Subject: Striking model of a dragonfly larva's mouthpart

Hello,

Our zoology group studies how dragonfly larvae catch prey. The larva keeps a two-jointed mouthpart folded under its head and shoots it out like a catapult. We need a bench robot that does the same: a head, an upper link and a forearm, with energy stored slowly for each joint and released at once. We need two a year, one for us and one for a partner laboratory.

The first joint should be free to swing at least 40° and the second at least 75°. The open tip should reach at least 280 mm from the first joint, but never more than 400 mm, or it leaves the camera's frame. The strike should take no longer than 0.15 s. One command must free both joints at the same instant. We want to set the energy of each joint separately, and to load and fire from the keyboard with hands clear. Folding the arm back by hand between strikes is fine.

It hangs from our bench stand, whose boss head takes a 12 mm rod. The whole thing, with whatever goes into the clamp, should stay under 600 g. We have a 5 V, 5 A bench supply, and the controller will stand beside the arm, so the leads should end in plugs near the stand. The room is dry and at normal temperature. Expect a few hundred strikes a year. Whatever wears should be replaceable with hand tools.

Our own workshop will build it. They are model makers: one technician, and no budget for moulds or other tooling made for the job. It has to be cheap, as it is paid for from consumables.

Kind regards,
Functional morphology group

---

**What the strike asks for**

Turning a joint directly with a cheap micro servo is too slow. At 545°/s it needs 0.16 s for 88°, before any load or acceleration. So the servos only wind springs and open the latch, and the springs do the strike.

There are three load cases: the loaded arm waiting on its latch, the release under that load, and the blow when the elbow reaches its stop.

The link is 155 mm from joint to joint, and the forearm's tip lies about 217 mm from the elbow. With the elbow open by 88° the tip is 314 mm from the head joint. At the hard stop, 97°, it is 329 mm away. Both lie inside the 280 to 400 mm window.

**One latch for two joints**

Two latches, one per joint, would have to fire together. At 600°/s, a 10° difference between two latch servos is 17 ms, a sixth of a 0.1 s strike. I use one latch at the elbow instead. The folded forearm's tip bears under the nose, so the link can't swing forward until the elbow opens.

The price is a higher latch load. The head spring's 0.28 N m presses the tip against the nose with 3.3 N, 85 mm from the head joint. That force acts 185 mm from the elbow and gives 0.6 N m there. The elbow springs add 0.2 N m. At hooks about 30 mm from the elbow this makes 27 N. With the arm's weight and the springs' initial tension I allow 40 N, or 20 N per hook.

**A head spring that rests when unloaded**

A spring fixed between nose and link would always pull, and its energy couldn't be set. Here it runs from the nose to a lever on the link. With the lever at rest, the spring's line passes 1 mm from the joint and gives almost no torque, so the arm folds easily by hand. Two servos pull the lever round by 52°. The spring, at 1.2 N/mm, is then stretched by 17.5 mm: 21 N at 13.4 mm from the joint, or 0.28 N m.

A through shaft would cut across this spring. The head joint therefore has two short M4 screws, one from each side, with 22 mm free between their ends.

**Elbow springs on long horns**

On each side a 0.12 N/mm spring hangs between a servo horn and the forearm's heel. The horn's cord screw sits at 25.3 mm and turns 130°, which stretches the spring by 43 mm to about 5 N, or 6 N with its initial tension. A horn half as long would give about half the stretch and a quarter of the energy. At full load the horn and its cord are 13° out of line, so the servo holds with 5 N × 25.3 mm × sin 13° = 0.03 N m of its 0.196. Winding takes up to about 0.09 N m from each of the four loading servos.

The springs store 0.22 J at the elbow and 0.18 J at the head. Each joint's share is set by how far its own servos wind.

**Hooks that hold under load and still let go**

A catch arm on each side of the link hooks under a ledge on the forearm. Its blade is 2 mm thick and the hook overlaps by 1.2 mm. The 20 N acts 1.5 mm inside the blade's middle and tries to peel the hook off. Over 31 mm of blade, 1.5 × 30 N mm / 31 mm = 1.5 N inward cancels that, which is an undercut of about 4°. I choose 9°, which gives 3.2 N.

The latch servo's horn carries two fingers that spread the hooks. The last hook to go carries all 40 N and resists with 40 × (tan 9° + 0.1) = 10 N. I estimate 0.07 N m at the servo, against its 0.13. PTFE tape on ledges and fingers keeps friction low without grease, and can be renewed.

**Stopping the forearm**

The arm's fall and the springs' initial tension add to the stored energy, so I size the stop for 0.47 J. Two nitrile rubber buffers, 10 × 8 × 5 mm and 80 Shore A, sit in the heels and squeeze by 2.4 mm. The mean force is 0.235 J / 2.4 mm = 98 N each, with a peak near 200 N. That squeeze is all they have before the heels meet the link, and 0.47 J is an estimate. The energy must be worked out more closely before the arm is built. If it is higher, taller shoulders on the link and deeper buffers must allow a longer squeeze. At 15 mm from the elbow the two peak forces make 6 N m. A bare stop that gave way by 0.5 mm would see nearly five times the force.

The blow passes through the elbow's M4 screws. Each has 10.4 mm of brass bush in the link, but only 5.2 mm of printed hole in the forearm's prong, beside the lock nut's pocket: 200 N / (4 × 5.2) mm² = 10 MPa. That is only the mean. The load sits in the link, at least 8.8 mm from this hole's middle, and tilts the screw with 1.8 N m or more. The pressure at the hole's edges and the screw's bending are still to be calculated; if the PLA can't bear it, the prong needs a metal sleeve. The forearm's prongs are joined by a web at their roots.

The pivot screws are clamped in head and forearm, and turn only in the link. A bare hole worn there would mean a new body, so each of the link's four pivot holes has a push-in brass bush, 6 mm outside, 4.2 mm inside and 11 mm long. In a 6 mm hole it would have no grip, so the holes are reamed to 5.95 mm after printing. At the elbow this leaves 3 mm of wall, and 2 mm at the bevelled edge. Even with 2 mm all along, 200 N would shear the wall with only 200 N / (2 × 2 × 11) mm² = 4.5 MPa, against about 30 MPa for PLA.

**Hollow bodies in halves**

At two a year without tooling, filament printing in PLA suits the odd shapes. Solid bodies are too heavy: the forearm's straight stretch alone, 103 mm long and about 1,240 mm² in section, would weigh 160 g. A hollow body printed in one piece would trap its support, and nuts and leads couldn't be laid in.

Head, link and forearm are therefore each two halves, printed on their split faces, then dowelled and glued. The forearm's walls are 2 mm, and its print is filled to 60% for the heel and fork. The catch arms lie flat on the printer, so that their blades bend along the layers. The lever, wedges and cable clips are also PLA.

The support rod is 12 mm free-cutting steel, 120 mm long, sawn, turned, cross-drilled and blackened. It is glued about 35 mm deep in the head, and a 3 mm pin keeps the head from turning. The buffers are cut from sheet. The pivot bushes are sawn from 6 × 1 mm brass tube and drilled out to 4.2 mm.

**Bought parts and leads**

Bought in are four 13 g metal-geared loading servos, one 10 g latch servo, their horns, the springs, braided line, screws, nuts, plugs, a cord switch and PTFE tape.

Each servo has a three-wire lead. The leads run up the link's back, make a slack loop behind the head joint and end in plugs above the rod. The latch servo's runs on to a cord switch behind the rod, which breaks its 5 V wire, and has its plug there. Five stalled servos draw 5 × 0.8 = 4 A, or 20 W, within the 5 A supply.

**Assembly and service**

1. Close the forearm round its latch servo and captive nuts. Fit the buffers, tapes and horn.
2. Press two bushes into each open link half, and screw in two servos. Fit the cross bolt and lever, glue the halves, then add horns and catch arms.
3. Join forearm and link at the elbow, and tie in the elbow springs.
4. Glue the head round the pinned rod, and hang the link on its two screws.
5. Wire the cord switch into the latch servo's extension lead. Hook in the head spring, plug in the leads and clip them together.

The slots for the leads also pass a plug, so a servo can be changed without splitting a glued body. With a joint taken apart, a 5.5 mm rod pushes out its worn bushes: inward at the head joint, and both together through the link at the elbow.

**Check against the brief**

- Swing: met, with 40° and 75° asked. The first joint is free to 60°, and the second opens 88° before its buffers touch. I expect the head to swing about 48° in a strike; that is to be tested.
- Reach: met, 314 mm open and 329 mm at the hard stop.
- Strike within 0.15 s: to be tested. I estimate 0.1 s.
- One release for both joints: met by the layout. A clean release at full load is to be tested.
- Energy set separately, loading and firing with hands clear: met by the layout. The controller and its program aren't part of this design, so working it from the keyboard is to be tested once the program is written.
- 12 mm rod, and plugs near the stand: met.
- Under 600 g: met on an estimate of 455 g with the rod. A tenth more would still pass.
- 5 V, 5 A: met, 4 A at stall.
- A few hundred strikes a year: to be tested.
- Dry room at normal temperature: met. PLA softens only near 60 °C.
- Whatever wears replaceable with hand tools: met. Tapes, buffers, catch arms, springs, cords, the lever, screws and pivot bushes change with hand tools.
- Two a year without special tooling: met.
- Cheap: not costed, so not shown. Parts and work have to be priced.

Weak spots, which stay open:

- The pivots run on screw threads, which wear their bushes, and the lever swings on its bolt's thread. If the strike tests show play, plain-shanked pins must take their place.
- Above a friction of about 0.15 the far hook may hang at full load, so worn tape must be replaced.
- Only gear friction holds the winding if power fails. How a loaded arm is then made safe must be settled before the springs are first wound.
- There is no limit switch or stop button. The controller must unwind the springs with the latch shut before it cuts the supply. A wrong command could fire the arm at a hand, so the latch servo's 5 V wire has its hand switch by the stand, to be opened with the latch shut before anyone reaches in, and closed only with hands clear. The loading servos keep their supply and can still unwind the springs. Nothing forces the user to open the switch, so the design still needs a guard that cuts this wire when it is opened.
- The strike's peak power is only about 10 W by estimate. Stronger springs would load the latch more, and its release has little in hand.

design.py (build123d, millimetres) builds the pieces and their assembly, and ends with product, the parts list, where each made piece names the folder of its shop programs. Its other words: bodies: what moves as one, the first standing still; joins: how the copies of a body hold; joints: a tree, each at 0 in the pose drawn; stops: copies that meet at the end of a range; couples: gears, screws, belts and cables; followers: pushed along until they touch; springs: their two ends; cables: drawn only; order: each copy with the way it comes from, and how far; show: about six seconds of the product at work; stands: false if it is held, hung or bolted down; mounted: what a wall, door or bench holds; bends: pressed aside as the other moves; in_place: wound, tied or threaded where it sits; limbs: a latch, tab or flap that bends as part of its piece; yearly: how many are made in a year; spec: the ratings, loads, sizes and flows of such a product; drives: what moves each axis; tools: tool points with their payload. Part 1 of 2:

FILE: design.py
"""Dual-catapult model of a dragonfly larva's capture mouthpart, folded and latched, its servos unwound.

Head, upper link and forearm are each printed as two halves that lie on the centre plane, y = 0.
Outlines are (x, z) in the side view; a corner is (x, w, z), where w is its distance from the centre plane.
"""
import functools
import math

from build123d import *


# ---------------------------------------------------------------- axes (angles count anticlockwise in the side view)
PIVOT_HEIGHT = 139.1  # the head joint above the folded arm's lowest point
LINK_LENGTH = 155  # head joint to elbow
LINK_ANGLE = -50  # upper link against the rod, folded
FOLD_ANGLE = 19  # forearm's underside against the upper link, folded
HEAD_SWING = 60  # until the cheeks meet the back of the nose
HEAD_BACK = -3  # the link gives way so far as the forearm is pushed into its catches; only the leads' loop hinders more
ELBOW_REST = 88  # the open forearm lies on its buffers
ELBOW_SWING = 97  # with the buffers squeezed by 2.4 mm, the heels meet the link
LONG_HORN_TURN = 130  # unloaded to full preload
SHORT_HORN_TURN = 140
LEVER_TURN = 52  # what the short horns' cords give
LATCH_TURN = 70  # shut to open
CATCH_BEND = 6

# ---------------------------------------------------------------- standard parts
M4, M4_HEAD, M4_HEAD_H, M4_KEY, M4_NUT, M4_NUT_H, M4_PITCH = 4, 7, 4, 3, 7, 3.2, 0.7  # ISO 4762, ISO 4032
M3, M3_HEAD, M3_HEAD_H, M3_KEY, M3_NUT, M3_NUT_H, M3_PITCH = 3, 5.5, 3, 2.5, 5.5, 2.4, 0.5
LOCK_NUT_H, LOCK_RING, LOCK_RING_TOP = 5, 6.6, 5.6  # ISO 10511 M4
WASHER_BORE, WASHER_D, WASHER_T = 4.3, 9, 0.8  # ISO 7089 M4
TAPPER, TAPPER_HEAD, TAPPER_HEAD_H = 2, 3.8, 1.66  # pan head screw for plastics
M2, M2_HEAD, M2_HEAD_H, M2_NUT, M2_NUT_H = 2, 4, 1.6, 4, 1.6  # ISO 7045, ISO 4032
M1_6, M1_6_HEAD, M1_6_HEAD_H, M1_6_NUT, M1_6_NUT_H, M1_6_HOLE = 1.6, 3.2, 1.3, 3.2, 1.3, 1.8  # M1.6
INSERT_D, INSERT_L = 4, 4  # heat-set, M3
HEAD_SCREW_L, ELBOW_SCREW_L, CROSS_BOLT_L = 30, 25, 55
EAR_SCREW_L, LATCH_SCREW_L, CATCH_SCREW_L, WEDGE_SCREW_L, HORN_SCREW_L, CORD_SCREW_L = 8, 6, 8, 5, 5, 6
DOWEL, DOWEL_L, ROD_PIN_L = 3, 12, 20  # ISO 2338
PIVOT_HOLE, CROSS_HOLE, DOWEL_HOLE, M2_HOLE, TAPPER_PILOT = 4.3, 3.3, 3.2, 2.2, 1.6
PILOT_DEPTH, DOWEL_BOSS, RIB = 7, 7.6, 2
LEAD_IN = 0.4
POINT = 0.3  # a print's sharp ends are broken by this much
END_PLAY = 0.6  # under a dowel, and on each side of the cheeks

# ---------------------------------------------------------------- micro servo, 23 x 12 case (origin: its axis, under the ears)
SERVO_L, SERVO_W, SERVO_AXIS = 22.8, 12.2, 6.1  # case, and the axis from its nearer end
SERVO_EARS, SERVO_PITCH, SERVO_EAR_HOLE = 32.3, 28, 2.2
SERVO_UP, SERVO_DOWN = 6.8, 15.9
SERVO_COLLAR, SERVO_COLLAR_H, SERVO_GEAR_COVER = 11.6, 4, 5.6
SERVO_SEAMS = (3.5, -10.5)  # between lid, middle and floor
LOADING_EAR_T, LATCH_EAR_T = 2.5, 1.6
LOADING_CORNER, LATCH_CORNER = 2.5, 0.8
SPLINE, SPLINE_ROOT, SPLINE_TEETH, SPLINE_H, SPLINE_PLAY = 4.8, 4.3, 20, 3, 0.04
OUTPUT_SUNK = 2
SERVO_LEAD_Z, SERVO_LEAD_SUNK = -12, 1.5
SERVO_PLAY, SERVO_END_PLAY = 0.5, 1.15  # window over case: across and along
UPPER_GAP, LOWER_GAP, LATCH_GAP = 1.2, 1.8, 2.8  # each window is so much wider on one side
# A servo goes in lead first, tipped 20 degrees: its lead passes straight under the bridge that takes the ear screw, into a bay behind it.
BRIDGE_EDGE, BRIDGE_ROOT, LEAD_BAY_L, LEAD_BAY_W = 3, 5, 4, 6
SERVO_MID = SERVO_AXIS - SERVO_L / 2
SERVO_SCREWS = [SERVO_MID - SERVO_PITCH / 2, SERVO_MID + SERVO_PITCH / 2]
COLLAR_TOP = SERVO_UP + SERVO_COLLAR_H
SPLINE_TOP = COLLAR_TOP + SPLINE_H

# ---------------------------------------------------------------- horns (origin: the servo's)
HORN_HUB, HORN_T, HORN_GAP, HORN_WEB = 7.2, 1.6, 0.5, 1.6
HORN_TOP = SPLINE_TOP + HORN_WEB
HORN_HOLE, HORN_SCREW_HOLE = 1, 2.2
LONG_HORN_R, LONG_HORN_TIP, LONG_HORN_ANGLE = 25.3, 4.2, 36  # cord screw's radius, width there, angle in the link
LONG_HORN_HOLES = (15, 17.5, 20, 22.5)
LONG_HORN_SLOT = [(4.2, -1.4), (12.6, -1), (12.6, 1), (4.2, 1.4)]
SHORT_HORN_R, SHORT_HORN_TIP, SHORT_HORN_ANGLE = 13.5, 4.6, 180
SHORT_HORN_HOLES = (7.5, 10.5)
CROSS_HORN_R, CROSS_HORN_TIP, CROSS_HORN_ANGLE = 15.3, 4.8, 52
CROSS_HORN_HOLES, CROSS_HORN_STUB, CROSS_STUB_HOLES = (5, 7, 9, 11, 15.6), 6.5, (4.8, 7)
WEDGE_SCREW_R = 13.2

# ---------------------------------------------------------------- head (origin: the head joint)
HEAD_ROWS = [  # upper and lower corner at each crease, nose first
    [(-85, 21, -9), (-87.5, 21, -23.6)],
    [(-66.5, 30, -6), (-70, 31, -23)],
    [(-30.5, 38, 0.3), (-38.5, 41, -22)],
    [(-4, 38, 15.8), (-9.7, 39, -15.7)],
    [(48, 33, 25.7), (47.5, 33, 2.2)],
    [(76, 19, 28.6), (77, 19, 5)],
    [(116, 12, 29.6), (119, 12, 6.2)]]
CHEEK_IN, CHEEK_OUT = 15, 26
WALL_IN = CHEEK_OUT + END_PLAY + LOCK_NUT_H + WASHER_T
NUT_SEAT_W, NUT_SEAT_D, NUT_PAD = 38, 9, 2  # the pad fills up to the seat where the flank falls away
NOSE_BACK = -29
FRAME_OPENING = [(NOSE_BACK, 0), (NOSE_BACK, WALL_IN), (8, WALL_IN), (26, 30.4), (46, 27), (74, 14), (74, 0)]  # (x, w)
NOSE_ROOM = [[(-82, 19, -11.5), (-85, 19, -26)], [(-66, 27, -8.8), (-69.5, 28, -26)], [(-39, 33, -4), (-42, 36, -26)]]  # open underneath
CREST, CREST_W = [(-69, -8), (-69, -2.6), (-68, -2), (-30.3, 5.4), (NOSE_BACK, 4), (NOSE_BACK, -8)], 5
ANCHOR, ANCHOR_R, ANCHOR_W = (-27, -11), 3.4, 2.2  # the head spring's eye
ANCHOR_GUARD, ANCHOR_GUARD_IN, ANCHOR_GUARD_T = [(-30, -16), (-30, -6), (-25, -8), (-25, -14)], 6, 3
SPRING_EYE = 2.6
HEAD_DOWEL = (-58, -9)
ROD_D, ROD_Z = 12, 18  # laboratory stand rod, for a 12 mm boss head
ROD_START, ROD_L, ROD_PIN_AT, ROD_CHAMFER = 82, 120, 12, 1
ROD_SOCKET, ROD_PIN_HOLE = 12.2, 3.1

# ---------------------------------------------------------------- upper link (origin: the head joint, x toward the elbow)
CHEEK_END = 16
SWUNG = math.radians(HEAD_SWING - LINK_ANGLE)
CHEEK_FRONT_Z = (NOSE_BACK - CHEEK_END * math.cos(SWUNG)) / math.sin(SWUNG)  # the corner that meets the back of the nose
CHEEK_LOBE = [(-1, -26.3), (-8.8, -22.5), (-11.8, -11.5)]
CHEEK_BACK = [(4.4, 27.5), (12, 30.4), (CHEEK_END, 25.4)]
BLOCK_W, TONGUE_W, TONGUE_TIP_R = 21, 12.6, 1.5
LINK_ROWS = [  # front edge, front shoulder, rear shoulder, foot of the servo block, edge of the spine, ridge
    [(CHEEK_END, w, z) for w, z in [(CHEEK_OUT, CHEEK_FRONT_Z), (CHEEK_OUT, -22), (CHEEK_OUT, 25.4), (21, 25.4), (14, 25.4), (7, 25.4)]],
    [(26.5, w, z) for w, z in [(25.5, -21.2), (CHEEK_OUT, -19), (CHEEK_OUT, 25.4), (21, 26), (14, 26), (7, 26)]],
    [(41, w, z) for w, z in [(21.5, -16.7), (23.5, -15), (23.5, 25.8), (19, 26.8), (13, 27), (7, 27)]],
    [(52, w, z) for w, z in [(19, -13.7), (22, -12.8), (22, 26), (17, 27.3), (12, 27.8), (7, 27.8)]],
    [(70, w, z) for w, z in [(17, -8.3), (22, -5.5), (22, 26.6), (16, 28.6), (11, 29.8), (7, 30.2)]],
    [(76, w, z) for w, z in [(17, -6.5), (22, -3.6), (23.5, 16.5), (18, 24), (10.7, 30.6), (7, 31.5)]],
    [(85, w, z) for w, z in [(17.5, -3.9), (21, -1.3), (21, 16.3), (13, 19), (10.5, 32.2), (7.5, 33.4)]],
    [(92, w, z) for w, z in [(19, -2.2), (21, -1), (21, 16.2), (13, 18.8), (10.5, 31.5), (7.5, 32.7)]],
    [(136.5, w, z) for w, z in [(19, -2.2), (21, -1), (21, 15.3), (TONGUE_W, 17.3), (11, 27.2), (8.5, 28.3)]],
    [(141.5, w, z) for w, z in [(11.5, -2.8), (TONGUE_W, -1.6), (TONGUE_W, 11), (TONGUE_W, 17.3), (11, 26.7), (8.5, 27.8)]],
    [(152, w, z) for w, z in [(11.5, -6), (TONGUE_W, -5), (TONGUE_W, 11), (TONGUE_W, 17.3), (11, 25.7), (8.5, 26.8)]],
    [(178, w, z) for w, z in [(11.5, -6), (TONGUE_W, -5), (TONGUE_W, 11), (TONGUE_W, 17.3), (11, 23.1), (8.5, 24.2)]]]
TONGUE_TRIM = [(157.5, -7), (168.6, 3.5), (177.5, 11), (170, 26), (180, 26), (180, -7)]
LINK_ROOMS = [  # outline and half width of the hollow: between the cheeks, round the upper servos, round the lower ones, in the spine and the tongue
    ([(15, -30), (32, -30), (32, -16.5), (43, -12.8), (43, 23.5), (22, 22.5), (22, 30), (15, 30)], CHEEK_IN),
    ([(40, -13.5), (52, -10.5), (78, -2.5), (78, 14), (75, 25), (40, 23.5)], 13),
    ([(32, -16), (52, -9.5), (69, -4.5), (69, 2), (45, 4.5), (32, 4.5)], 18),
    ([(77, -2), (86, 0.5), (133, 0.5), (133, 15), (77, 15)], 10),
    ([(80, 14), (80, 28.5), (86, 30), (94, 29.5), (94, 14)], 8), ([(106, 14), (106, 28.5), (133, 25.5), (133, 14)], 8),
    ([(137, 0.5), (147, -1), (147, 7), (160, 8), (160, 22.5), (137, 25)], 9)]
LEAD_EXITS, LEAD_EXIT_L, LEAD_EXIT_W = (72.6, 130.6), 4.4, 4.6  # slots through the spine, which pass a plug beside a lead
CROSS_BOLT = (9.5, 23.6)
BUSH_D, BUSH_BORE, BUSH_L = 6, 4.2, CHEEK_OUT - CHEEK_IN  # in the link's four pivot holes
BUSH_HOLE = BUSH_D - 0.05  # reamed, for a light press fit
SEAT_W = 19.6  # the loading servos' ears
UPPER_SERVO, UPPER_SERVO_ANGLE = (58.4, 17.3), 12
LOWER_SERVO = (112, 6.3)
EAR_POCKET_L, EAR_POCKET_W = 34, 13.2
LOWER_SEAT = [(86, -6), (77, 13.2), (123.3, 13.2), (123.3, -6)]
CORD_MOUTH, CORD_THROAT, CORD_HOLE = (80.5, 21, 8), (57, 13, 6), 3  # the hole aims at the loaded lever, so that the cord bends only 23 degrees
SOCKET, SOCKET_L, SOCKET_H, SOCKET_DEPTH, SOCKET_PLAY = (129.3, 9), 10.6, 7, 6.6, 0.15
CATCH_SCREW_W, CATCH_SCREW_SEAT, CATCH_SCREW_HOLE, CATCH_SCREW_BORE = 17.8, 3, 2.3, 4.3  # from the link's front into the catch arm's tenon
SHOULDER_L, SHOULDER_H, SHOULDER_W = 10, 5.6, 18.1  # where the heel's buffer lands
LINK_DOWELS = [(100, 23), (166, 15)]

# ---------------------------------------------------------------- forearm (origin: the elbow, x toward the heel)
LATCH_TILT = 5
BELLY_KINK, BELLY_END = (-54, -16), -14.5
LATCH_X = -34.3


def belly_z(x):
    return BELLY_KINK[1] - (x - BELLY_KINK[0]) * math.tan(math.radians(LATCH_TILT))


HEEL_TOP = [(-0.7, 7.2), (21, 10.5)]
FOREARM_ROWS = [  # top edge, shoulder, crease and bottom edge, tip first
    [(-215.5, 27, -27.4), (-214.1, 28, -28.4), (-209.9, 28, -31.4), (-205, 28, -34.9)],
    [(-211, 27, -20.3), (-208, 36, -24), (-203, 36, -28), (-197.6, 36, -32.3)],
    [(-206.5, 27, -13), (-200.5, 35, -11), (-195.5, 35, -21), (-190, 34.7, -29.4)],
    [(-175.2, 30, 2), (-175, 32, 1.7), (-177, 32.5, -8), (-181, 33, -26)],
    [(-166.2, 25.4, 8.2), (-166, 26, 7.8), (-168, 26, -2.8), (-159, 23, BELLY_KINK[1])],
    [(-161, 25.2, 8.6), (-161, 25.8, 8.2), (-161, 25.7, -3), (-155, 22.8, BELLY_KINK[1])],
    [(-58.5, 20.9, 13.2), (-58.5, 21.5, 12.8), (-58, 21.5, -5), (BELLY_KINK[0], 19, BELLY_KINK[1])],
    [(-16, 19.9, 0.4), (-16, 20.5, 0), (-17, 20.5, -7), (BELLY_END, 20.5, belly_z(BELLY_END))],
    [(-8.5, 21.9, 5.9), (-8.5, 22.5, 5.5), (-8, 22.5, -6), (-6, 22.5, -14.8)],
    [(HEEL_TOP[0][0], 24.4, HEEL_TOP[0][1]), (-0.5, 25, 6.8), (0.9, 25, -2), (2.4, 25, -10.4)],
    [(27.75, 17, 11.5), (28, 18, 11), (29.5, 18, 8), (31.3, 18, 4.4)]]
FOREARM_ROOM = [  # its hollow, inside walls of 2 mm: upper corner, crease and lower corner
    [(x, w, z) for w, z in corners] for x, corners in [
        (-204, [(24, -14.8), (32, -20), (27, -32)]), (-196, [(31.5, -11), (32.8, -20), (33, -29.4)]), (-180, [(30, -2.8), (30.4, -10), (30, -23.2)]),
        (-168, [(23.7, 4.5), (23.9, -3), (23.8, -17.8)]), (-159, [(23.6, 6.6), (23.6, -3), (21, -14)]), (-60, [(19.5, 11), (19.5, -5), (17.4, -14)])]]
LATCH_ROOM, LATCH_ROOM_W = [(-61, -9), (-61, 10.8), (-58.5, 10.8), (-21, -0.3), (-21, -9)], 18
FOREARM_RIBS = (-185, -125, -68)
FORK_IN = TONGUE_W + WASHER_T + 0.2
FORK_THROAT = [(-16, 5), (-16, 0), (-9, -4), (-9, -13), (-16, -20)]  # a web carries the prongs' roots past the neck
FORK_SEAT_W = 24
NUT_POCKET_PLAY = 0.2
HEEL_LUG, HEEL_LUG_W = [(21, 10), (24.3, 17.4), (26.6, 16.8), (28.6, 10)], 17
LUG_ROOM = [(21, 11), (24.1, 18), (29.5, 18), (29.5, 0)]  # in the link's flank
# The strike's 0.47 J ends in two buffers of 80 Shore A, sunk in the heels: 6 N m at the peak, 200 N on each.
BUFFER_L, BUFFER_H, BUFFER_T, BUFFER_CORNER = 10, 8, 5, 0.5
BUFFER_AT, BUFFER_ROOM = -7.5, 1.4  # its middle from the lug's foot, and room to bulge at each end
HEEL_EYE, HEEL_EYE_D = (24.8, 13.4), 2
LEDGE_FROM, LEDGE_TO, LEDGE_H, LEDGE_W, LEDGE_CHAMFER = -3.6, 10.4, 4.6, 24.5, 0.8  # from the latch servo's axis, over the tape
LEDGE_ROOT_W, LEDGE_RELIEF, LIP_R = 19, 14, 0.35  # its underside rises inward by so many degrees, so that only the lip bears
LATCH_NUT_SUNK = 1.4  # the latch servo's nuts lie so far behind its ears
LEAD_SLOT, LEAD_SLOT_W = [(12.4, 1), (12.4, -7), (9, -10), (9, -14), (13, -14), (16, -9), (16, -1.5), (18.5, 1)], 7.8  # from the latch servo's axis; passes the plug
FOREARM_DOWELS = [(FOREARM_RIBS[0], -14), (FOREARM_RIBS[-1], 0)]

# ---------------------------------------------------------------- catch arm (in the link's coordinates) and wedges
# Each hook carries 20 N at full preload, inside its blade's middle; that would peel it off a face undercut by less than 5 degrees.
# At 9 degrees the load draws it in, with no friction at all and up to 60 N. Lips and fingers are covered with PTFE tape, and run dry.
TAPE, TAPE_IN = 0.25, 21.4  # its thickness, and where it ends on the ledge
BLADE_IN, BLADE_T = LEDGE_W + 0.2, 2
BLADE_FRONT = [(127.6, 7), (126.3, -10), (128.6, -26)]
BLADE_FOOT = [(128.3, -31), (130.3, -39), (140.3, -36.6)]
BLADE_BACK = [(135.3, -23.2), (134, -8), (133.8, 7)]
BARREL_D, BARREL_L = 8.4, 11.4
BLADE_ROOT_Z, BLADE_CORNER = 4.5, 1
HOOK_W, HOOK_UNDERCUT, HOOK_GAP, HOOK_H, HOOK_CHAMFER = LEDGE_W - 1.2, 9, 0.15, 2.7, 0.6  # a barb across the whole blade
HOOK_STEP = 3.5  # from the latch servo's axis: ahead of it the barb is shallower by its chamfer
CAM_FRONT, CAM_REAR, CAM_W = -1, 9.7, 22.2  # the foot's edges from the latch servo's axis, and its ridge
CAM_ROWS = [(HOOK_H, HOOK_W + HOOK_CHAMFER), (6.5, CAM_W), (7.3, CAM_W), (11.6, BLADE_IN)]  # (z, w): a ridge for the finger, a ramp for the ledge
NEAR_CROWN, NEAR_ENTRY_W = 0.5, 23.1  # the rear finger comes in at the rear edge, 1 clear of it
FAR_CROWN, FAR_ENTRY_W = 7.5, 26  # the front finger comes in at the front edge, 1 clear of it
WEDGE_W, WEDGE_T, WEDGE_TAIL, WEDGE_NOSE, WEDGE_SADDLE = 5.6, 2, 6.5, 4.5, 0.8
SADDLE_CHEEK, SADDLE_PLAY = 4.3, 0.2  # the cheek's outside from the middle of the horn's arm, and the play across that arm
FINGER_LIFT, FINGER_LEAN = 3.4, 24  # at the crown, and its face's degrees inward from heel to nose
FINGER_SPAN, FINGER_T, FINGER_CORNER = 5.5, 2.4, 0.7  # between its corners' centres, and over the tape; at rest it stands aslant, not square to the forearm
FINGER_TIP, FINGER_FOOT, FINGER_TAPE_H = 3.3, 10.2, 5  # below the forearm's underside

# ---------------------------------------------------------------- spring lever, springs and cords
LEVER_HUB, LEVER_TIP, LEVER_T = 9, 6, 4.4
LEVER_SPRING_R, LEVER_CORD_AT, LEVER_CORD_EYE = 24, (26, 7.5), 2
HEAD_SPRING_D, HEAD_SPRING_L, HEAD_SPRING_WIRE, HEAD_SPRING_COILS = 9.1, 27.4, 1, 16  # lengths are free, over the loops
ELBOW_SPRING_D, ELBOW_SPRING_L, ELBOW_SPRING_WIRE, ELBOW_SPRING_COILS = 5.7, 59.2, 0.6, 83
LOOP_BITE = 0.1  # a loop's wire lies so far off the middle of its eye
CORD, KNOT, CORD_EYE, HITCH_BORE, HITCH_H = 0.7, 1.8, 0.8, 2.4, 1.1
CORD_LIFT = M2_NUT_H + HITCH_H / 2  # the cord leaves its screw this far above the horn
HEEL_CORD_L, HEEL_CORD_RISE, HEEL_CORD_ANGLE, HEEL_LOOP_L = 10, 2.5, 186, 5.4
SPRING_ANGLE, SPRING_SLOPE = -4, 12  # the unloaded elbow spring sags between its cords: its angle in the link, and inward
SPRING_LIFT = 14  # at the end of the elbow's swing the spring is nearly slack, and the servo block lifts it by this angle
CORD_TAIL = [(-1.6, 0), (-2.2, -3), (-0.6, -7), (-1.2, -11)]
SHORT_TAIL_ANGLE = 215
KNOT_TAIL = [(0, 0, 0), (-0.3, 1.6, 1), (0.4, 3, 2)]  # at the elbow spring's upper loop

# ---------------------------------------------------------------- leads, plugs and clips
WIRE, WIRE_PITCH = 1.1, 1.15
PLUG_L, PLUG_W, PLUG_T, PIN_PITCH = 14, 7.8, 2.6, 2.54  # three-pin servo plug, JR pattern
SHROUD_L, SHROUD_W, SHROUD_T, SHROUD_TAIL, PLUG_SUNK = 19, 10.2, 4.2, 4.5, 8
CRIMP_HOLE, CRIMP_DEPTH, PIN_D, PIN_L = 1.6, 3, 0.64, 6
SWITCH_L, SWITCH_W, SWITCH_T, SWITCH_CORNER = 50, 18, 13, 3  # cord switch in the latch servo's lead
ROCKER_L, ROCKER_W, ROCKER_H = 14, 7, 1.5
CLIP_L, CLIP_IN_W, CLIP_IN_H, CLIP_WALL, CLIP_SLIT = 6.4, 7.2, 3.6, 0.9, 0.7


# ================================================================ helpers
def polar(r, angle, origin=(0, 0)):
    return origin[0] + r * math.cos(math.radians(angle)), origin[1] + r * math.sin(math.radians(angle))


def bearing(a, b):
    return math.degrees(math.atan2(b[1] - a[1], b[0] - a[0]))


def turned(x, z, angle=0, y=0):
    """A place in the side view, turned anticlockwise."""
    return Pos(x, y, z) * Rot(0, -angle, 0)


def facing(side, at, w, angle=0):
    """A place w from the centre plane with its z pointing outward, on the near (-1) or far (1) side."""
    along = polar(1, angle)
    return Plane(origin=(at[0], side * w, at[1]), x_dir=(along[0], 0, along[1]), z_dir=(0, side, 0)).location


def flank(w):
    """The side view's sketch plane, w out from the centre plane on the near side."""
    return Plane.XZ.offset(w)


def spot(place, x=0, y=0, z=0):
    return (place * Pos(x, y, z)).position


def faceted(rows):
    """The near half of a body whose corners run straight from row to row."""
    loops = [[(row[0][0], 0, row[0][2]), *((x, -w, z) for x, w, z in row), (row[-1][0], 0, row[-1][2])] for row in rows]
    return Solid.make_loft([Wire.make_polygon(loop) for loop in loops], ruled=True)


def blunted(part, up=0):
    """The block that breaks a piece's points: fore and aft, and by up above and below."""
    box = part.bounding_box()
    return Solid.make_box(box.size.X - 2 * POINT, box.size.Y + 2, box.size.Z - 2 * up + 2 * (not up), Plane(box.min + Vector(POINT, -1, up or -1)))


def sunk_hole(d, depth):
    """A hole with its lead-in, from z = 0 down."""
    r = d / 2
    outline = Face(Wire.make_polygon([(0, 0, 1), (r + LEAD_IN, 0, 1), (r + LEAD_IN, 0, 0), (r, 0, -LEAD_IN), (r, 0, -depth), (0, 0, -depth)]))
    return Solid.revolve(outline, 360, Axis.Z)


def servo_window(gap, screw_hole):
    """The window for a servo's case, the bay for its lead and the holes of its two screws, from the ears' seat down."""
    length, width, depth = SERVO_L + SERVO_END_PLAY, SERVO_W + SERVO_PLAY + gap, SERVO_DOWN + SERVO_PLAY
    steps = [(SERVO_UP, LEAD_IN), (0, LEAD_IN), (-LEAD_IN, 0), (-depth, 0)]
    window = Solid.make_loft([Wire.make_rect(length + 2 * flare, width + 2 * flare, Plane(origin=(SERVO_MID, gap / 2, z))) for z, flare in steps], ruled=True)
    end = SERVO_MID + length / 2
    corners = [(0, -BRIDGE_EDGE), (end, -BRIDGE_EDGE), (end + LEAD_BAY_L, -BRIDGE_ROOT), (end + LEAD_BAY_L, -depth), (0, -depth)]
    bay = Solid.extrude(Face(Wire.make_polygon([(x, -LEAD_BAY_W / 2, z) for x, z in corners])), (0, LEAD_BAY_W, 0))
    return [window, bay, *(Solid.make_cylinder(screw_hole / 2, PILOT_DEPTH + 1, Plane(origin=(x, 0, -PILOT_DEPTH))) for x in SERVO_SCREWS)]


def ledge_section(inset=0):
    """The ledge across the forearm, (w, z) from the latch servo's origin."""
    rise = (LEDGE_W - LEDGE_ROOT_W) * math.tan(math.radians(LEDGE_RELIEF))
    with BuildSketch() as section:
        Polygon((LEDGE_ROOT_W, -LEDGE_H), (LEDGE_W - LEDGE_CHAMFER, -LEDGE_H), (LEDGE_W, LEDGE_CHAMFER - LEDGE_H), (LEDGE_W, 0), (LEDGE_ROOT_W, -rise), align=None)
        fillet(section.vertices().group_by(Axis.X)[-1], LIP_R)
        if inset:
            offset(amount=-inset)
    return section.sketch


def finger_place(crown):
    """In its wedge: x runs along the finger's face from heel to nose, y inward. With the latch open, the heel stands on the crown."""
    reach = (crown, CAM_W + FINGER_LIFT)
    heel = Rot(0, 0, bearing((0, 0), reach) - LATCH_TURN) * Pos(math.hypot(*reach) - FINGER_CORNER, 0, FINGER_TIP)
    return heel * Rot(0, 0, 90 + FINGER_LEAN) * Pos(FINGER_SPAN / 2, FINGER_T / 2 - FINGER_CORNER)


def finger_section(inset=0):
    with BuildSketch() as section:
        RectangleRounded(FINGER_SPAN + 2 * (FINGER_CORNER - inset), FINGER_T - 2 * inset, FINGER_CORNER - inset)
    return section.sketch


def catch_screw(side):
    """Under the head of the screw that holds a catch arm, in the link; z points out of the link's front."""
    return Pos(SOCKET[0], side * CATCH_SCREW_W, CATCH_SCREW_SEAT) * Rot(180, 0, 0)


def spline_outline(play=0):
    step = 360 / SPLINE_TEETH
    return [polar(d / 2 + play, step * (k + half)) for k in range(SPLINE_TEETH) for d, half in ((SPLINE, 0), (SPLINE_ROOT, 0.5))]


def strand(path):
    """A length of cord along a path."""
    return Solid.sweep(Face(Wire.make_circle(CORD / 2, Plane(path @ 0, z_dir=path % 0))), path)


NEAR, FAR = -1, 1
SIDES = {"near": NEAR, "far": FAR}
HEAD = Pos(0, 0, PIVOT_HEIGHT)
LINK = HEAD * turned(0, 0, LINK_ANGLE)
FOREARM_IN_LINK = turned(LINK_LENGTH, 0, FOLD_ANGLE)
FOREARM = LINK * FOREARM_IN_LINK
LATCH_IN_FOREARM = turned(LATCH_X, belly_z(LATCH_X), -LATCH_TILT) * Rot(180, 0, 0)  # z down, y toward the near side
LATCH = FOREARM * LATCH_IN_FOREARM
ANCHOR_IN_LINK = spot(turned(0, 0, -LINK_ANGLE), ANCHOR[0], 0, ANCHOR[1])
LEVER = LINK * turned(*CROSS_BOLT, bearing(CROSS_BOLT, (ANCHOR_IN_LINK.X, ANCHOR_IN_LINK.Z)))  # unloaded, the spring draws it into line
CATCH_IN_LINK = Pos(SOCKET[0], 0, SOCKET[1])
BUFFER_IN_FOREARM = turned(*HEEL_TOP[1], bearing(*HEEL_TOP)) * Pos(BUFFER_AT, 0, 0)  # the middle of its face, flush with the heel's top
REAR_FINGER, FRONT_FINGER = finger_place(NEAR_CROWN), finger_place(-FAR_CROWN)
FAR_OUT = 60  # beyond any piece's flank


# ================================================================ printed pieces
@functools.cache
def make_near_head_half():
    with BuildPart() as head:
        add(faceted(HEAD_ROWS))
        add(blunted(head.part), mode=Mode.INTERSECT)
        with BuildSketch(Plane.XY):  # the frame's opening
            Polygon(*[(x, -w) for x, w in FRAME_OPENING], align=None)
        extrude(amount=FAR_OUT, both=True, mode=Mode.SUBTRACT)
        with BuildPart(mode=Mode.SUBTRACT):  # hollow under the nose, round a boss for the dowel
            add(faceted(NOSE_ROOM))
            with BuildSketch(flank(0)):
                with Locations(HEAD_DOWEL):
                    Circle(DOWEL_BOSS / 2)
            extrude(amount=FAR_OUT, mode=Mode.SUBTRACT)
        with BuildSketch(flank(0)):  # crest along the nose
            Polygon(*CREST, align=None)
        extrude(amount=CREST_W)
        with BuildSketch(flank(ANCHOR_GUARD_IN)):  # guard beside the spring's loop
            Polygon(*ANCHOR_GUARD, align=None)
        extrude(amount=ANCHOR_GUARD_T)
        with BuildSketch(flank(0)):  # eye for the head spring
            with Locations(ANCHOR):
                Circle(ANCHOR_R)
                Rectangle(2 * ANCHOR_R, 2 * ANCHOR_R, align=(Align.MAX, Align.CENTER))
                Circle(SPRING_EYE / 2, mode=Mode.SUBTRACT)
        extrude(amount=ANCHOR_W)
        with BuildSketch(flank(NUT_SEAT_W)) as seat:  # flat seat for the pivot's outer nut, on a pad
            Circle(NUT_SEAT_D / 2)
        extrude(amount=M4_NUT_H, mode=Mode.SUBTRACT)
        extrude(seat.sketch, amount=-NUT_PAD)
        with Locations(facing(NEAR, (0, 0), NUT_SEAT_W)):
            add(sunk_hole(PIVOT_HOLE, NUT_SEAT_W), mode=Mode.SUBTRACT)
        with BuildSketch(Plane.YZ.offset(ROD_START)):  # socket for the 12 mm rod
            with Locations((0, ROD_Z)):
                Circle(ROD_SOCKET / 2)
        extrude(amount=ROD_L, mode=Mode.SUBTRACT)
        with Locations(facing(FAR, HEAD_DOWEL, 0)):
            add(sunk_hole(DOWEL_HOLE, DOWEL_L / 2 + END_PLAY), mode=Mode.SUBTRACT)
        with Locations(facing(FAR, (ROD_START + ROD_PIN_AT, ROD_Z), 0)):
            add(sunk_hole(DOWEL_HOLE, ROD_PIN_L / 2 + END_PLAY), mode=Mode.SUBTRACT)
    return head.part


def make_far_head_half():
    return mirror(make_near_head_half(), Plane.XZ)


@functools.cache
def make_near_link_half():
    with BuildPart() as link:
        add(faceted(LINK_ROWS))
        with BuildSketch(flank(CHEEK_IN)):  # cheek
            with BuildLine():
                ThreePointArc(*CHEEK_LOBE)
                Polyline(CHEEK_LOBE[-1], *CHEEK_BACK, (CHEEK_END, CHEEK_FRONT_Z), CHEEK_LOBE[0])
            make_face()
        extrude(amount=CHEEK_OUT - CHEEK_IN)
        with BuildSketch(flank(0)):  # end of the tongue
            trim = Polygon(*TONGUE_TRIM, align=None)
            fillet(trim.vertices().sort_by_distance((*TONGUE_TRIM[2], 0))[0], TONGUE_TIP_R)
        extrude(amount=FAR_OUT, mode=Mode.SUBTRACT)
        with BuildSketch(Plane(FOREARM_IN_LINK * turned(0, 0, ELBOW_SWING) * flank(TONGUE_W).location)):  # room for the heel; its lug stays clear
            Polygon(*HEEL_TOP, *LUG_ROOM, (0, 0), align=None)
        extrude(amount=FAR_OUT, mode=Mode.SUBTRACT)
        with BuildSketch(Plane(FOREARM_IN_LINK * turned(0, 0, ELBOW_REST) * BUFFER_IN_FOREARM * flank(0).location)):  # shoulder for the heel's buffer
            Rectangle(SHOULDER_L, SHOULDER_H, align=(Align.CENTER, Align.MIN))
        extrude(amount=SHOULDER_W)
        for outline, w in LINK_ROOMS:
            with BuildSketch(flank(0)):
                Polygon(*outline, align=None)
            extrude(amount=w, mode=Mode.SUBTRACT)
        with BuildSketch(flank(0)):  # ways out for the leads
            with Locations(*[(x, LOWER_SERVO[1]) for x in LEAD_EXITS]):
                Rectangle(LEAD_EXIT_L, FAR_OUT, align=(Align.CENTER, Align.MIN))
        extrude(amount=LEAD_EXIT_W, mode=Mode.SUBTRACT)
        with BuildSketch(Plane(facing(NEAR, UPPER_SERVO, SEAT_W, UPPER_SERVO_ANGLE))):  # seats for the servos' ears
            with Locations((SERVO_MID, 0)):
                Rectangle(EAR_POCKET_L, EAR_POCKET_W)
        with BuildSketch(flank(SEAT_W)):
            Polygon(*LOWER_SEAT, align=None)
        extrude(amount=FAR_OUT, mode=Mode.SUBTRACT)
        with Locations(facing(NEAR, UPPER_SERVO, SEAT_W, UPPER_SERVO_ANGLE)):
            add(servo_window(UPPER_GAP, TAPPER_PILOT), mode=Mode.SUBTRACT)
        with Locations(facing(NEAR, LOWER_SERVO, SEAT_W)):
            add(servo_window(LOWER_GAP, TAPPER_PILOT), mode=Mode.SUBTRACT)
        mouth, throat = (Vector(x, -w, z) for x, w, z in (CORD_MOUTH, CORD_THROAT))
        with Locations(Plane((mouth + throat) / 2, z_dir=mouth - throat)):  # way for the short horn's cord
            Cylinder(CORD_HOLE / 2, (mouth - throat).length + 3 * CORD_HOLE, mode=Mode.SUBTRACT)
        with BuildSketch(flank(BLOCK_W - SOCKET_DEPTH)):  # socket for the catch arm
            with Locations(SOCKET):
                Rectangle(SOCKET_L, SOCKET_H)
        extrude(amount=FAR_OUT, mode=Mode.SUBTRACT)
        with Locations(catch_screw(NEAR)):
            Cylinder(CATCH_SCREW_BORE / 2, SOCKET[1], align=(Align.CENTER, Align.CENTER, Align.MIN), mode=Mode.SUBTRACT)
            Cylinder(CATCH_SCREW_HOLE / 2, SOCKET_H, mode=Mode.SUBTRACT)
        with Locations(facing(NEAR, (0, 0), CHEEK_OUT)):  # for a pivot bush, as at the elbow
            add(sunk_hole(BUSH_HOLE, CHEEK_OUT), mode=Mode.SUBTRACT)
        with Locations(facing(NEAR, CROSS_BOLT, CHEEK_OUT)):
            add(sunk_hole(CROSS_HOLE, CHEEK_OUT), mode=Mode.SUBTRACT)
        with Locations(facing(NEAR, (LINK_LENGTH, 0), TONGUE_W)):
            add(sunk_hole(BUSH_HOLE, CHEEK_OUT), mode=Mode.SUBTRACT)
        with Locations(*[facing(FAR, at, 0) for at in LINK_DOWELS]):
            add(sunk_hole(DOWEL_HOLE, DOWEL_L / 2 + END_PLAY), mode=Mode.SUBTRACT)
    return link.part


def make_far_link_half():
    return mirror(make_near_link_half(), Plane.XZ)


def forearm_half(window_gap):
    with BuildPart() as forearm:
        add(faceted(FOREARM_ROWS))
        add(blunted(forearm.part, POINT), mode=Mode.INTERSECT)
        with BuildPart(mode=Mode.SUBTRACT):  # hollow, parted by ribs that carry the dowels
            add(faceted(FOREARM_ROOM))
            with BuildSketch(flank(0)):
                Polygon(*LATCH_ROOM, align=None)
            extrude(amount=LATCH_ROOM_W)
            with BuildSketch(flank(0)):
                with Locations(*[(x, 0) for x in FOREARM_RIBS]):
                    Rectangle(RIB, 2 * FAR_OUT)
                with Locations(*FOREARM_DOWELS):
                    Circle(DOWEL_BOSS / 2)
            extrude(amount=FAR_OUT, mode=Mode.SUBTRACT)
        with BuildSketch(flank(0)):  # the fork's slot
            Polygon(*FORK_THROAT, (FAR_OUT, -FAR_OUT), (FAR_OUT, FAR_OUT), align=None)
        extrude(amount=FORK_IN, mode=Mode.SUBTRACT)
        with BuildSketch(flank(FORK_IN)):  # lug for the heel cord
            Polygon(*HEEL_LUG, align=None)
        extrude(amount=HEEL_LUG_W - FORK_IN)
        with Locations(facing(NEAR, HEEL_EYE, HEEL_LUG_W)):
            Hole(HEEL_EYE_D / 2, HEEL_LUG_W, mode=Mode.SUBTRACT)
        with BuildSketch(Plane(BUFFER_IN_FOREARM * flank(0).location)):  # pocket for the buffer, which the link's shoulder enters
            RectangleRounded(BUFFER_L + 2 * BUFFER_ROOM, 2 * BUFFER_H, BUFFER_ROOM)
        extrude(amount=FORK_IN + BUFFER_T, mode=Mode.SUBTRACT)
        with BuildSketch(Plane(LATCH_IN_FOREARM * Plane.YZ.offset(LEDGE_FROM).location)):  # ledge for the catch arm's hook
            add(ledge_section(TAPE))
        extrude(amount=LEDGE_TO - LEDGE_FROM)
        with Locations(LATCH_IN_FOREARM):
            add(servo_window(window_gap, M2_HOLE), mode=Mode.SUBTRACT)
        with BuildSketch(Plane(LATCH_IN_FOREARM).offset(-LATCH_NUT_SUNK)):  # pockets for the servo's nuts: its screws lie in the seam, and must not spread it
            with Locations(*[(x, 0) for x in SERVO_SCREWS]):
                RegularPolygon(M2_NUT / 2 + NUT_POCKET_PLAY / 2, 6, major_radius=False)
        extrude(amount=-M2_NUT_H - NUT_POCKET_PLAY, mode=Mode.SUBTRACT)
        with BuildSketch(Plane(LATCH_IN_FOREARM * Plane.XZ.location)):  # slot for the latch servo's lead
            Polygon(*LEAD_SLOT, align=None)
        extrude(amount=LEAD_SLOT_W, both=True, mode=Mode.SUBTRACT)
        with BuildSketch(flank(FORK_SEAT_W)) as seat:  # flat seat for the outer nut, on a pad
            Circle(NUT_SEAT_D / 2)
        extrude(amount=M4_NUT_H, mode=Mode.SUBTRACT)
        extrude(seat.sketch, amount=-NUT_PAD)
        with BuildSketch(flank(0)):  # pocket for the lock nut
            RegularPolygon(M4_NUT / 2 + NUT_POCKET_PLAY / 2, 6, major_radius=False)
        extrude(amount=FORK_IN + LOCK_NUT_H + NUT_POCKET_PLAY, mode=Mode.SUBTRACT)
        with Locations(facing(NEAR, (0, 0), FORK_SEAT_W)):
            add(sunk_hole(PIVOT_HOLE, FORK_SEAT_W), mode=Mode.SUBTRACT)
        with Locations(*[facing(FAR, at, 0) for at in FOREARM_DOWELS]):
            add(sunk_hole(DOWEL_HOLE, DOWEL_L / 2 + END_PLAY), mode=Mode.SUBTRACT)
    return forearm.part


def make_near_forearm_half():
    return forearm_half(LATCH_GAP)


def make_far_forearm_half():
    return mirror(forearm_half(0), Plane.XZ)


def catch_arm(entry, entry_w, crown, leave):
    """A springy blade on a round root; its hook lies under the forearm's ledge. Below the hook, its cam rises from the edge at entry to the crown.
    Origin: the socket's middle, on the centre plane."""
    in_link = CATCH_IN_LINK.inverse()
    latch = in_link * FOREARM_IN_LINK * LATCH_IN_FOREARM
    outside = BLADE_IN + BLADE_T
    tip, root = (HOOK_GAP + (w - LEDGE_W) * math.tan(math.radians(HOOK_UNDERCUT)) for w in (HOOK_W, BLADE_IN))
    with BuildSketch(Plane(in_link * flank(CAM_W - 1).location)) as outline:
        with BuildLine():
            ThreePointArc(*BLADE_FRONT)
            Polyline(BLADE_FRONT[-1], *BLADE_FOOT, BLADE_BACK[0])
            ThreePointArc(*BLADE_BACK)
            Line(BLADE_BACK[-1], BLADE_FRONT[0])
        make_face()
        fillet(outline.vertices().sort_by(Axis.Y)[:2], BLADE_CORNER)
    with BuildPart() as arm:
        for z, w in CAM_ROWS:  # foot
            with BuildSketch(Plane(latch).offset(z)):
                Polygon((entry, outside), (entry, max(entry_w, w)), (crown, w), (leave, w), (leave, outside), align=None)
        loft(ruled=True)
        with BuildSketch(Plane(latch * Plane.YZ.location)):  # blade and undercut hook
            Polygon((outside, -FAR_OUT), (outside, HOOK_H), (HOOK_W + HOOK_CHAMFER, HOOK_H), (HOOK_W, HOOK_H - HOOK_CHAMFER), (HOOK_W, tip), (BLADE_IN, root), (BLADE_IN, -FAR_OUT), align=None)
        extrude(amount=FAR_OUT, both=True)
        with BuildSketch(Plane(latch)):  # step in the barb: the loaded blade twists as it is spread, and its front edge lags
            with Locations((HOOK_STEP, HOOK_W + HOOK_CHAMFER)):
                Rectangle(FAR_OUT, HOOK_W, align=Align.MAX)
        extrude(amount=HOOK_H, both=True, mode=Mode.SUBTRACT)
        extrude(outline.sketch, amount=outside, dir=(0, -1, 0), mode=Mode.INTERSECT)
        with BuildSketch(Plane.YZ):  # round root, flat on the link and on the printer's bed
            with Locations((BARREL_D / 2 - LEAD_IN - outside, 0)):
                Circle(BARREL_D / 2)
            with Locations((-BLOCK_W, 0)):
                Rectangle(outside - BLOCK_W, BARREL_D, align=(Align.MAX, Align.CENTER), mode=Mode.INTERSECT)
        extrude(amount=BARREL_L / 2, both=True)
        with BuildSketch(flank(BLOCK_W)):  # tenon; its screw draws it against the socket's front wall
            with Locations((0, -SOCKET_PLAY)):
                Rectangle(SOCKET_L - 2 * SOCKET_PLAY, SOCKET_H - 2 * SOCKET_PLAY)
        extrude(amount=END_PLAY - SOCKET_DEPTH)
        chamfer(arm.faces().sort_by(Axis.Y)[-1].edges(), LEAD_IN)
        with Locations((0, -CATCH_SCREW_W, 0)):
            Cylinder(TAPPER_PILOT / 2, SOCKET_H, mode=Mode.SUBTRACT)
    return arm.part


def make_near_catch_arm():
    return catch_arm(CAM_REAR, NEAR_ENTRY_W, NEAR_CROWN, CAM_FRONT)


def make_far_catch_arm():
    return mirror(catch_arm(CAM_FRONT, FAR_ENTRY_W, FAR_CROWN, CAM_REAR), Plane.XZ)


def wedge(finger):
    """Sits under an arm of the cross horn, and carries a finger at that place. Origin: the latch servo's."""
    screw = polar(WEDGE_SCREW_R, CROSS_HORN_ANGLE)
    heading = bearing(screw, (finger.position.X, finger.position.Y))
    nose = polar(WEDGE_NOSE, heading, screw)
    edge = [polar(WEDGE_W / 2, heading + quarter, nose) for quarter in (-90, 90)]
    knuckle = [tuple(spot(finger, end * FINGER_SPAN / 2))[:2] for end in (-1, 1)]
    under_horn = HORN_TOP - HORN_T
    pad_low, pad_high = under_horn - WEDGE_T, under_horn + WEDGE_SADDLE
    with BuildPart() as part:
        with BuildSketch(Plane.XY.offset(pad_low)) as pad:
            with Locations(Location(nose, heading)):
                Rectangle(WEDGE_NOSE + WEDGE_TAIL, WEDGE_W, align=(Align.MAX, Align.CENTER))
            fillet(pad.vertices().sort_by_distance((*nose, 0))[2:], LEAD_IN)
            with Locations(Location(screw, CROSS_HORN_ANGLE) * Pos(0, -SADDLE_CHEEK)):  # cheek that bears on the arm's edge as the cam pushes the finger back
                RectangleRounded(WEDGE_TAIL, SADDLE_CHEEK + CROSS_HORN_TIP / 2, LEAD_IN, align=(Align.MAX, Align.MIN))
        extrude(amount=pad_high - pad_low)
        ends = [(edge, pad_low, pad_high), (knuckle, FINGER_TIP + FINGER_TAPE_H, FINGER_FOOT + WEDGE_SADDLE / 2)]
        add(Solid.make_loft([Wire.make_polygon([(*a, low), (*b, low), (*b, high), (*a, high)]) for (a, b), low, high in ends], ruled=True))  # ramp
        with BuildSketch(Plane(finger)):  # finger
            add(finger_section(TAPE))
        extrude(amount=FINGER_FOOT + WEDGE_SADDLE / 2 - FINGER_TIP)
        with BuildSketch(Plane.XY.offset(under_horn)):  # saddle that keys it to the horn's arm
            add(horn_arm(CROSS_HORN_R, CROSS_HORN_TIP, SADDLE_PLAY), rotation=CROSS_HORN_ANGLE)
        extrude(amount=HORN_T, mode=Mode.SUBTRACT)
        with Locations((*screw, under_horn)):
            Hole(M1_6_HOLE / 2, 2 * WEDGE_T)
    return part.part


def make_rear_wedge():
    return wedge(REAR_FINGER)


def make_front_wedge():
    return wedge(FRONT_FINGER)


def make_spring_lever():
    """The larva's T-rod: it swings on the cross bolt, and the cords draw it against the head spring."""
    with BuildPart() as lever:
        with BuildSketch(Plane.XZ):
            Circle(LEVER_HUB / 2)
            Polygon((0, -LEVER_HUB / 2 + 1), (LEVER_SPRING_R, -LEVER_TIP / 2), (LEVER_SPRING_R, LEVER_TIP / 2), (0, LEVER_HUB / 2 - 1), align=None)
            with Locations(Location((Vector(LEVER_SPRING_R, 0) + Vector(LEVER_CORD_AT)) / 2)):  # cross-head
                SlotCenterToCenter(math.dist((LEVER_SPRING_R, 0), LEVER_CORD_AT), LEVER_TIP, rotation=bearing((LEVER_SPRING_R, 0), LEVER_CORD_AT))
            with Locations(LEVER_CORD_AT):
                Circle(LEVER_CORD_EYE / 2, mode=Mode.SUBTRACT)
            with Locations((LEVER_SPRING_R, 0)):
                Circle(SPRING_EYE / 2, mode=Mode.SUBTRACT)
            Circle(INSERT_D / 2, mode=Mode.SUBTRACT)  # for an M3 insert: the bolt's thread keeps the lever in the middle
        extrude(amount=LEVER_T / 2, both=True)
    return lever.part


def make_cable_clip():
    """A slit band round five flat leads, which run along x."""
    with BuildPart() as clip:
        with BuildSketch(Plane.YZ):
            RectangleRounded(CLIP_IN_W + 2 * CLIP_WALL, CLIP_IN_H + 2 * CLIP_WALL, CLIP_WALL / 2)
            Rectangle(CLIP_IN_W, CLIP_IN_H, mode=Mode.SUBTRACT)
            with Locations((CLIP_IN_W / 2, 0)):  # the leads go in edgewise
                Rectangle(4 * CLIP_WALL, CLIP_SLIT, mode=Mode.SUBTRACT)
        extrude(amount=CLIP_L / 2, both=True)
    return clip.part


# ================================================================ cut and turned pieces
def make_heel_buffer():
    with BuildPart() as buffer:
        with BuildSketch():
            RectangleRounded(BUFFER_L, BUFFER_H, BUFFER_CORNER)
        extrude(amount=BUFFER_T)
    return buffer.part


def make_pivot_bush():
    """Its outer end lies flush with the link's flank, at z = 0."""
    with BuildPart() as bush:
        Cylinder(BUSH_D / 2, BUSH_L, align=(Align.CENTER, Align.CENTER, Align.MAX))
        Hole(BUSH_BORE / 2)
    return bush.part


def make_support_rod():
    with BuildPart() as rod:
        Cylinder(ROD_D / 2, ROD_L, align=(Align.CENTER, Align.CENTER, Align.MIN))
        chamfer(rod.edges().filter_by(GeomType.CIRCLE), ROD_CHAMFER)
        with Locations(Plane.XZ * Pos(0, ROD_PIN_AT)):  # for the pin that keeps the head from turning
            Cylinder(ROD_PIN_HOLE / 2, 2 * ROD_D, mode=Mode.SUBTRACT)
    return rod.part


# ================================================================ bought pieces
def servo_case(ear_t, corner):
    with BuildPart() as case:
        with BuildSketch(Plane.XY.offset(-SERVO_DOWN)):
            with Locations((SERVO_MID, 0)):
                RectangleRounded(SERVO_L, SERVO_W, 0.8)
        extrude(amount=SERVO_DOWN + SERVO_UP)
        with BuildSketch(*[Plane.XY.offset(z) for z in SERVO_SEAMS]):
            with Locations((SERVO_MID, 0)):
                Rectangle(SERVO_L + 1, SERVO_W + 1)
                RectangleRounded(SERVO_L - 0.4, SERVO_W - 0.4, 0.6, mode=Mode.SUBTRACT)
        extrude(amount=0.25, mode=Mode.SUBTRACT)
        with BuildSketch():  # ears
            with Locations((SERVO_MID, 0)):
                RectangleRounded(SERVO_EARS, SERVO_W, corner)
            with Locations(*[(x, 0) for x in SERVO_SCREWS]):
                Circle(SERVO_EAR_HOLE / 2, mode=Mode.SUBTRACT)
        extrude(amount=ear_t)
        with BuildSketch(Plane.XY.offset(SERVO_UP)):  # covers of the output gear and the one before it
            Circle(SERVO_COLLAR / 2)
            with Locations((-SERVO_COLLAR / 2 - 0.8, 0)):
                Circle(SERVO_GEAR_COVER / 2)
        extrude(amount=SERVO_COLLAR_H)
        chamfer(case.faces().sort_by(Axis.Z)[-1].edges(), LEAD_IN)
        with Locations((0, 0, COLLAR_TOP)):
            Hole(SPLINE / 2 + SPLINE_PLAY, OUTPUT_SUNK)
        with Locations((SERVO_AXIS, 0, SERVO_LEAD_Z)):  # where the lead comes out
            Box(2 * SERVO_LEAD_SUNK, 3 * WIRE_PITCH + 0.4, WIRE + 0.4, mode=Mode.SUBTRACT)
    return case.part


def make_loading_servo_case():
    return servo_case(LOADING_EAR_T, LOADING_CORNER)

def make_latch_servo_case():
    return servo_case(LATCH_EAR_T, LATCH_CORNER)


def make_servo_output():
    with BuildPart() as output:
        with BuildSketch(Plane.XY.offset(COLLAR_TOP - OUTPUT_SUNK)):
            Circle(SPLINE / 2)
        extrude(amount=OUTPUT_SUNK + HORN_GAP / 2)
        with BuildSketch(Plane.XY.offset(COLLAR_TOP)):  # 20-tooth spline
            Polygon(*spline_outline(-SPLINE_PLAY), align=None)
        extrude(amount=SPLINE_H)
        with Locations((0, 0, SPLINE_TOP)):
            Hole(M2 / 2, HORN_SCREW_L - 0.5)
    return output.part


def horn_arm(reach, tip, play=0):
    with BuildSketch() as arm:
        root = HORN_HUB / 2 - 0.2
        Polygon((0, -root - play / 2), (reach, -(tip + play) / 2), (reach, (tip + play) / 2), (0, root + play / 2), align=None)
        with Locations((reach, 0)):
            Circle((tip + play) / 2)
    return arm.sketch


def horn(plate):
    with BuildPart() as part:
        with BuildSketch(Plane.XY.offset(COLLAR_TOP + HORN_GAP)):
            Circle(HORN_HUB / 2)
        extrude(amount=HORN_TOP - COLLAR_TOP - HORN_GAP)
        with BuildSketch(Plane.XY.offset(HORN_TOP - HORN_T)):
            add(plate)
        extrude(amount=HORN_T)
        with BuildSketch(Plane.XY.offset(COLLAR_TOP)):  # for the 20-tooth spline
            Polygon(*spline_outline(), align=None)
        extrude(amount=SPLINE_H, mode=Mode.SUBTRACT)
        with Locations((0, 0, HORN_TOP)):
            Hole(HORN_SCREW_HOLE / 2)
    return part.part


def make_long_horn():
    with BuildSketch() as plate:
        with PolarLocations(0, 2):
            add(horn_arm(LONG_HORN_R, LONG_HORN_TIP))
            Polygon(*LONG_HORN_SLOT, align=None, mode=Mode.SUBTRACT)
            with Locations(*[(r, 0) for r in LONG_HORN_HOLES]):
                Circle(HORN_HOLE / 2, mode=Mode.SUBTRACT)
        with Locations((-LONG_HORN_R, 0)):
            Circle(HORN_HOLE / 2, mode=Mode.SUBTRACT)
        with Locations((LONG_HORN_R, 0)):
            Circle(HORN_SCREW_HOLE / 2, mode=Mode.SUBTRACT)
    return horn(plate.sketch)


def make_short_horn():
    with BuildSketch() as plate:
        add(horn_arm(SHORT_HORN_R, SHORT_HORN_TIP))
        with Locations(*[(r, 0) for r in SHORT_HORN_HOLES]):
            Circle(HORN_HOLE / 2, mode=Mode.SUBTRACT)
        with Locations((SHORT_HORN_R, 0)):
            Circle(HORN_SCREW_HOLE / 2, mode=Mode.SUBTRACT)
    return horn(plate.sketch)


def make_cross_horn():
    with BuildSketch() as plate:
        SlotCenterToCenter(2 * CROSS_HORN_STUB, CROSS_HORN_TIP, rotation=90)
        with PolarLocations(0, 2):
            add(horn_arm(CROSS_HORN_R, CROSS_HORN_TIP))
            with Locations(*[(r, 0) for r in CROSS_HORN_HOLES], *[(0, r) for r in CROSS_STUB_HOLES]):
                Circle(HORN_HOLE / 2, mode=Mode.SUBTRACT)
            with Locations((WEDGE_SCREW_R, 0)):
                Circle(M1_6_HOLE / 2, mode=Mode.SUBTRACT)
    return horn(plate.sketch)


def extension_spring(outer, free, wire, turns, eye_to_eye):
    """Coils along z between two loops, whose wires cross the axis at 0 and at eye_to_eye."""
    r, ring = wire / 2, (outer - wire) / 2
    start = (free - wire - turns * wire) / 2
    pitch = (eye_to_eye - 2 * start) / turns
    with BuildPart() as spring:
        with BuildSketch(Plane.XZ):
            with BuildLine():
                for k in range(turns):
                    low, high = start + k * pitch, start + (k + 1) * pitch
                    ThreePointArc((ring + r / 2, low), (ring + r, (low + high) / 2), (ring + r / 2, high))
                Polyline((ring + r / 2, eye_to_eye - start), (ring - r, eye_to_eye - start), (ring - r, start), (ring + r / 2, start))
            make_face()
        revolve(axis=Axis.Z)
        for centre, way in ((ring, -1), (eye_to_eye - ring, 1)):
            foot = way * (start - ring + r)  # the loop's ends run into the last coil
            loop = Wire([Edge.make_line((-ring + r / 4, 0, centre - foot), (-ring + r / 4, 0, centre + way * r / 4)),
                         Edge.make_three_point_arc((-ring + r / 4, 0, centre + way * r / 4), (0, 0, centre + way * ring), (ring - r / 4, 0, centre + way * r / 4)),
                         Edge.make_line((ring - r / 4, 0, centre + way * r / 4), (ring - r / 4, 0, centre - foot))])
            add(Solid.sweep(Face(Wire.make_circle(r, Plane(loop @ 0, z_dir=loop % 0))), loop))
    return spring.part


# Where the wire bears in the anchor's eye and in the lever's
_anchor, _hook = spot(HEAD, ANCHOR[0], 0, ANCHOR[1]), spot(LEVER, LEVER_SPRING_R)
_pull = (_hook - _anchor).normalized()
HEAD_SPRING_ENDS = (_anchor + _pull * LOOP_BITE, _hook - _pull * LOOP_BITE)


def make_head_spring():
    return extension_spring(HEAD_SPRING_D, HEAD_SPRING_L, HEAD_SPRING_WIRE, HEAD_SPRING_COILS, (HEAD_SPRING_ENDS[1] - HEAD_SPRING_ENDS[0]).length)


def make_elbow_spring():
    return extension_spring(ELBOW_SPRING_D, ELBOW_SPRING_L, ELBOW_SPRING_WIRE, ELBOW_SPRING_COILS, ELBOW_SPRING_EYES)


# The elbow spring's line, from the long horn's screw to the heel's eye
LONG_PIN = polar(LONG_HORN_R, LONG_HORN_ANGLE, UPPER_SERVO)
SHORT_PIN = polar(SHORT_HORN_R, SHORT_HORN_ANGLE, LOWER_SERVO)
HORN_W = SEAT_W + HORN_TOP
HEEL_W = (FORK_IN + HEEL_LUG_W) / 2
CORD_SCREW_LIFT = CORD_SCREW_L - HORN_T - M2_NUT_H


def heel_eye(elbow=0):
    at = spot(turned(LINK_LENGTH, 0, FOLD_ANGLE + elbow), HEEL_EYE[0], 0, HEEL_EYE[1])
    return at.X, at.Z


ELBOW_SPRING_EYES = ELBOW_SPRING_L - ELBOW_SPRING_WIRE
SPRING_FOOT = polar(HEEL_CORD_L, HEEL_CORD_ANGLE, heel_eye())
SPRING_RUN, SPRING_RISE = polar(ELBOW_SPRING_EYES, SPRING_SLOPE)
SPRING_TOP = polar(-SPRING_RUN, SPRING_ANGLE, SPRING_FOOT)
SPRING_WAIST = polar(-SPRING_RUN / 4, SPRING_ANGLE, SPRING_FOOT)
HORN_CORD_ANGLE, HORN_CORD_RUN = bearing(LONG_PIN, SPRING_TOP), math.dist(LONG_PIN, SPRING_TOP)
HORN_CORD_END = (HORN_CORD_RUN, 0, HEEL_W + HEEL_CORD_RISE + SPRING_RISE - HORN_W)


def make_cord_knot():
    """A hitch round a horn's screw, between its head and its upper nut, with the loose tail; the horn's face is z = 0."""
    with BuildPart() as knot:
        with BuildSketch(Plane.XZ):
            with Locations((HITCH_BORE / 2, CORD_LIFT)):
                RectangleRounded(CORD + 0.2, HITCH_H, CORD / 2, align=(Align.MIN, Align.CENTER))
        revolve(axis=Axis.Z)
        add(strand(Wire([Edge.make_spline([(x, y, CORD_LIFT) for x, y in CORD_TAIL])])))
    return knot.part


def make_near_horn_cord():
    """From the long horn's screw along x to the spring's upper loop."""
    start, end = Vector(HITCH_BORE / 2 + CORD / 2 + 0.1, 0, CORD_LIFT), Vector(HORN_CORD_END)
    knot = end - (end - start).normalized() * (CORD_EYE + KNOT / 2 - 0.1)
    with BuildPart() as cord:
        add(make_cord_knot())
        add(strand(Wire([Edge.make_line(start, knot)])))
        with Locations(knot):
            Sphere(KNOT / 2)
            add(strand(Wire([Edge.make_three_point_arc(*KNOT_TAIL)])))
        with Locations(Plane(end, z_dir=(0, 1, 0))):
            Torus(CORD_EYE, CORD / 2)
    return cord.part
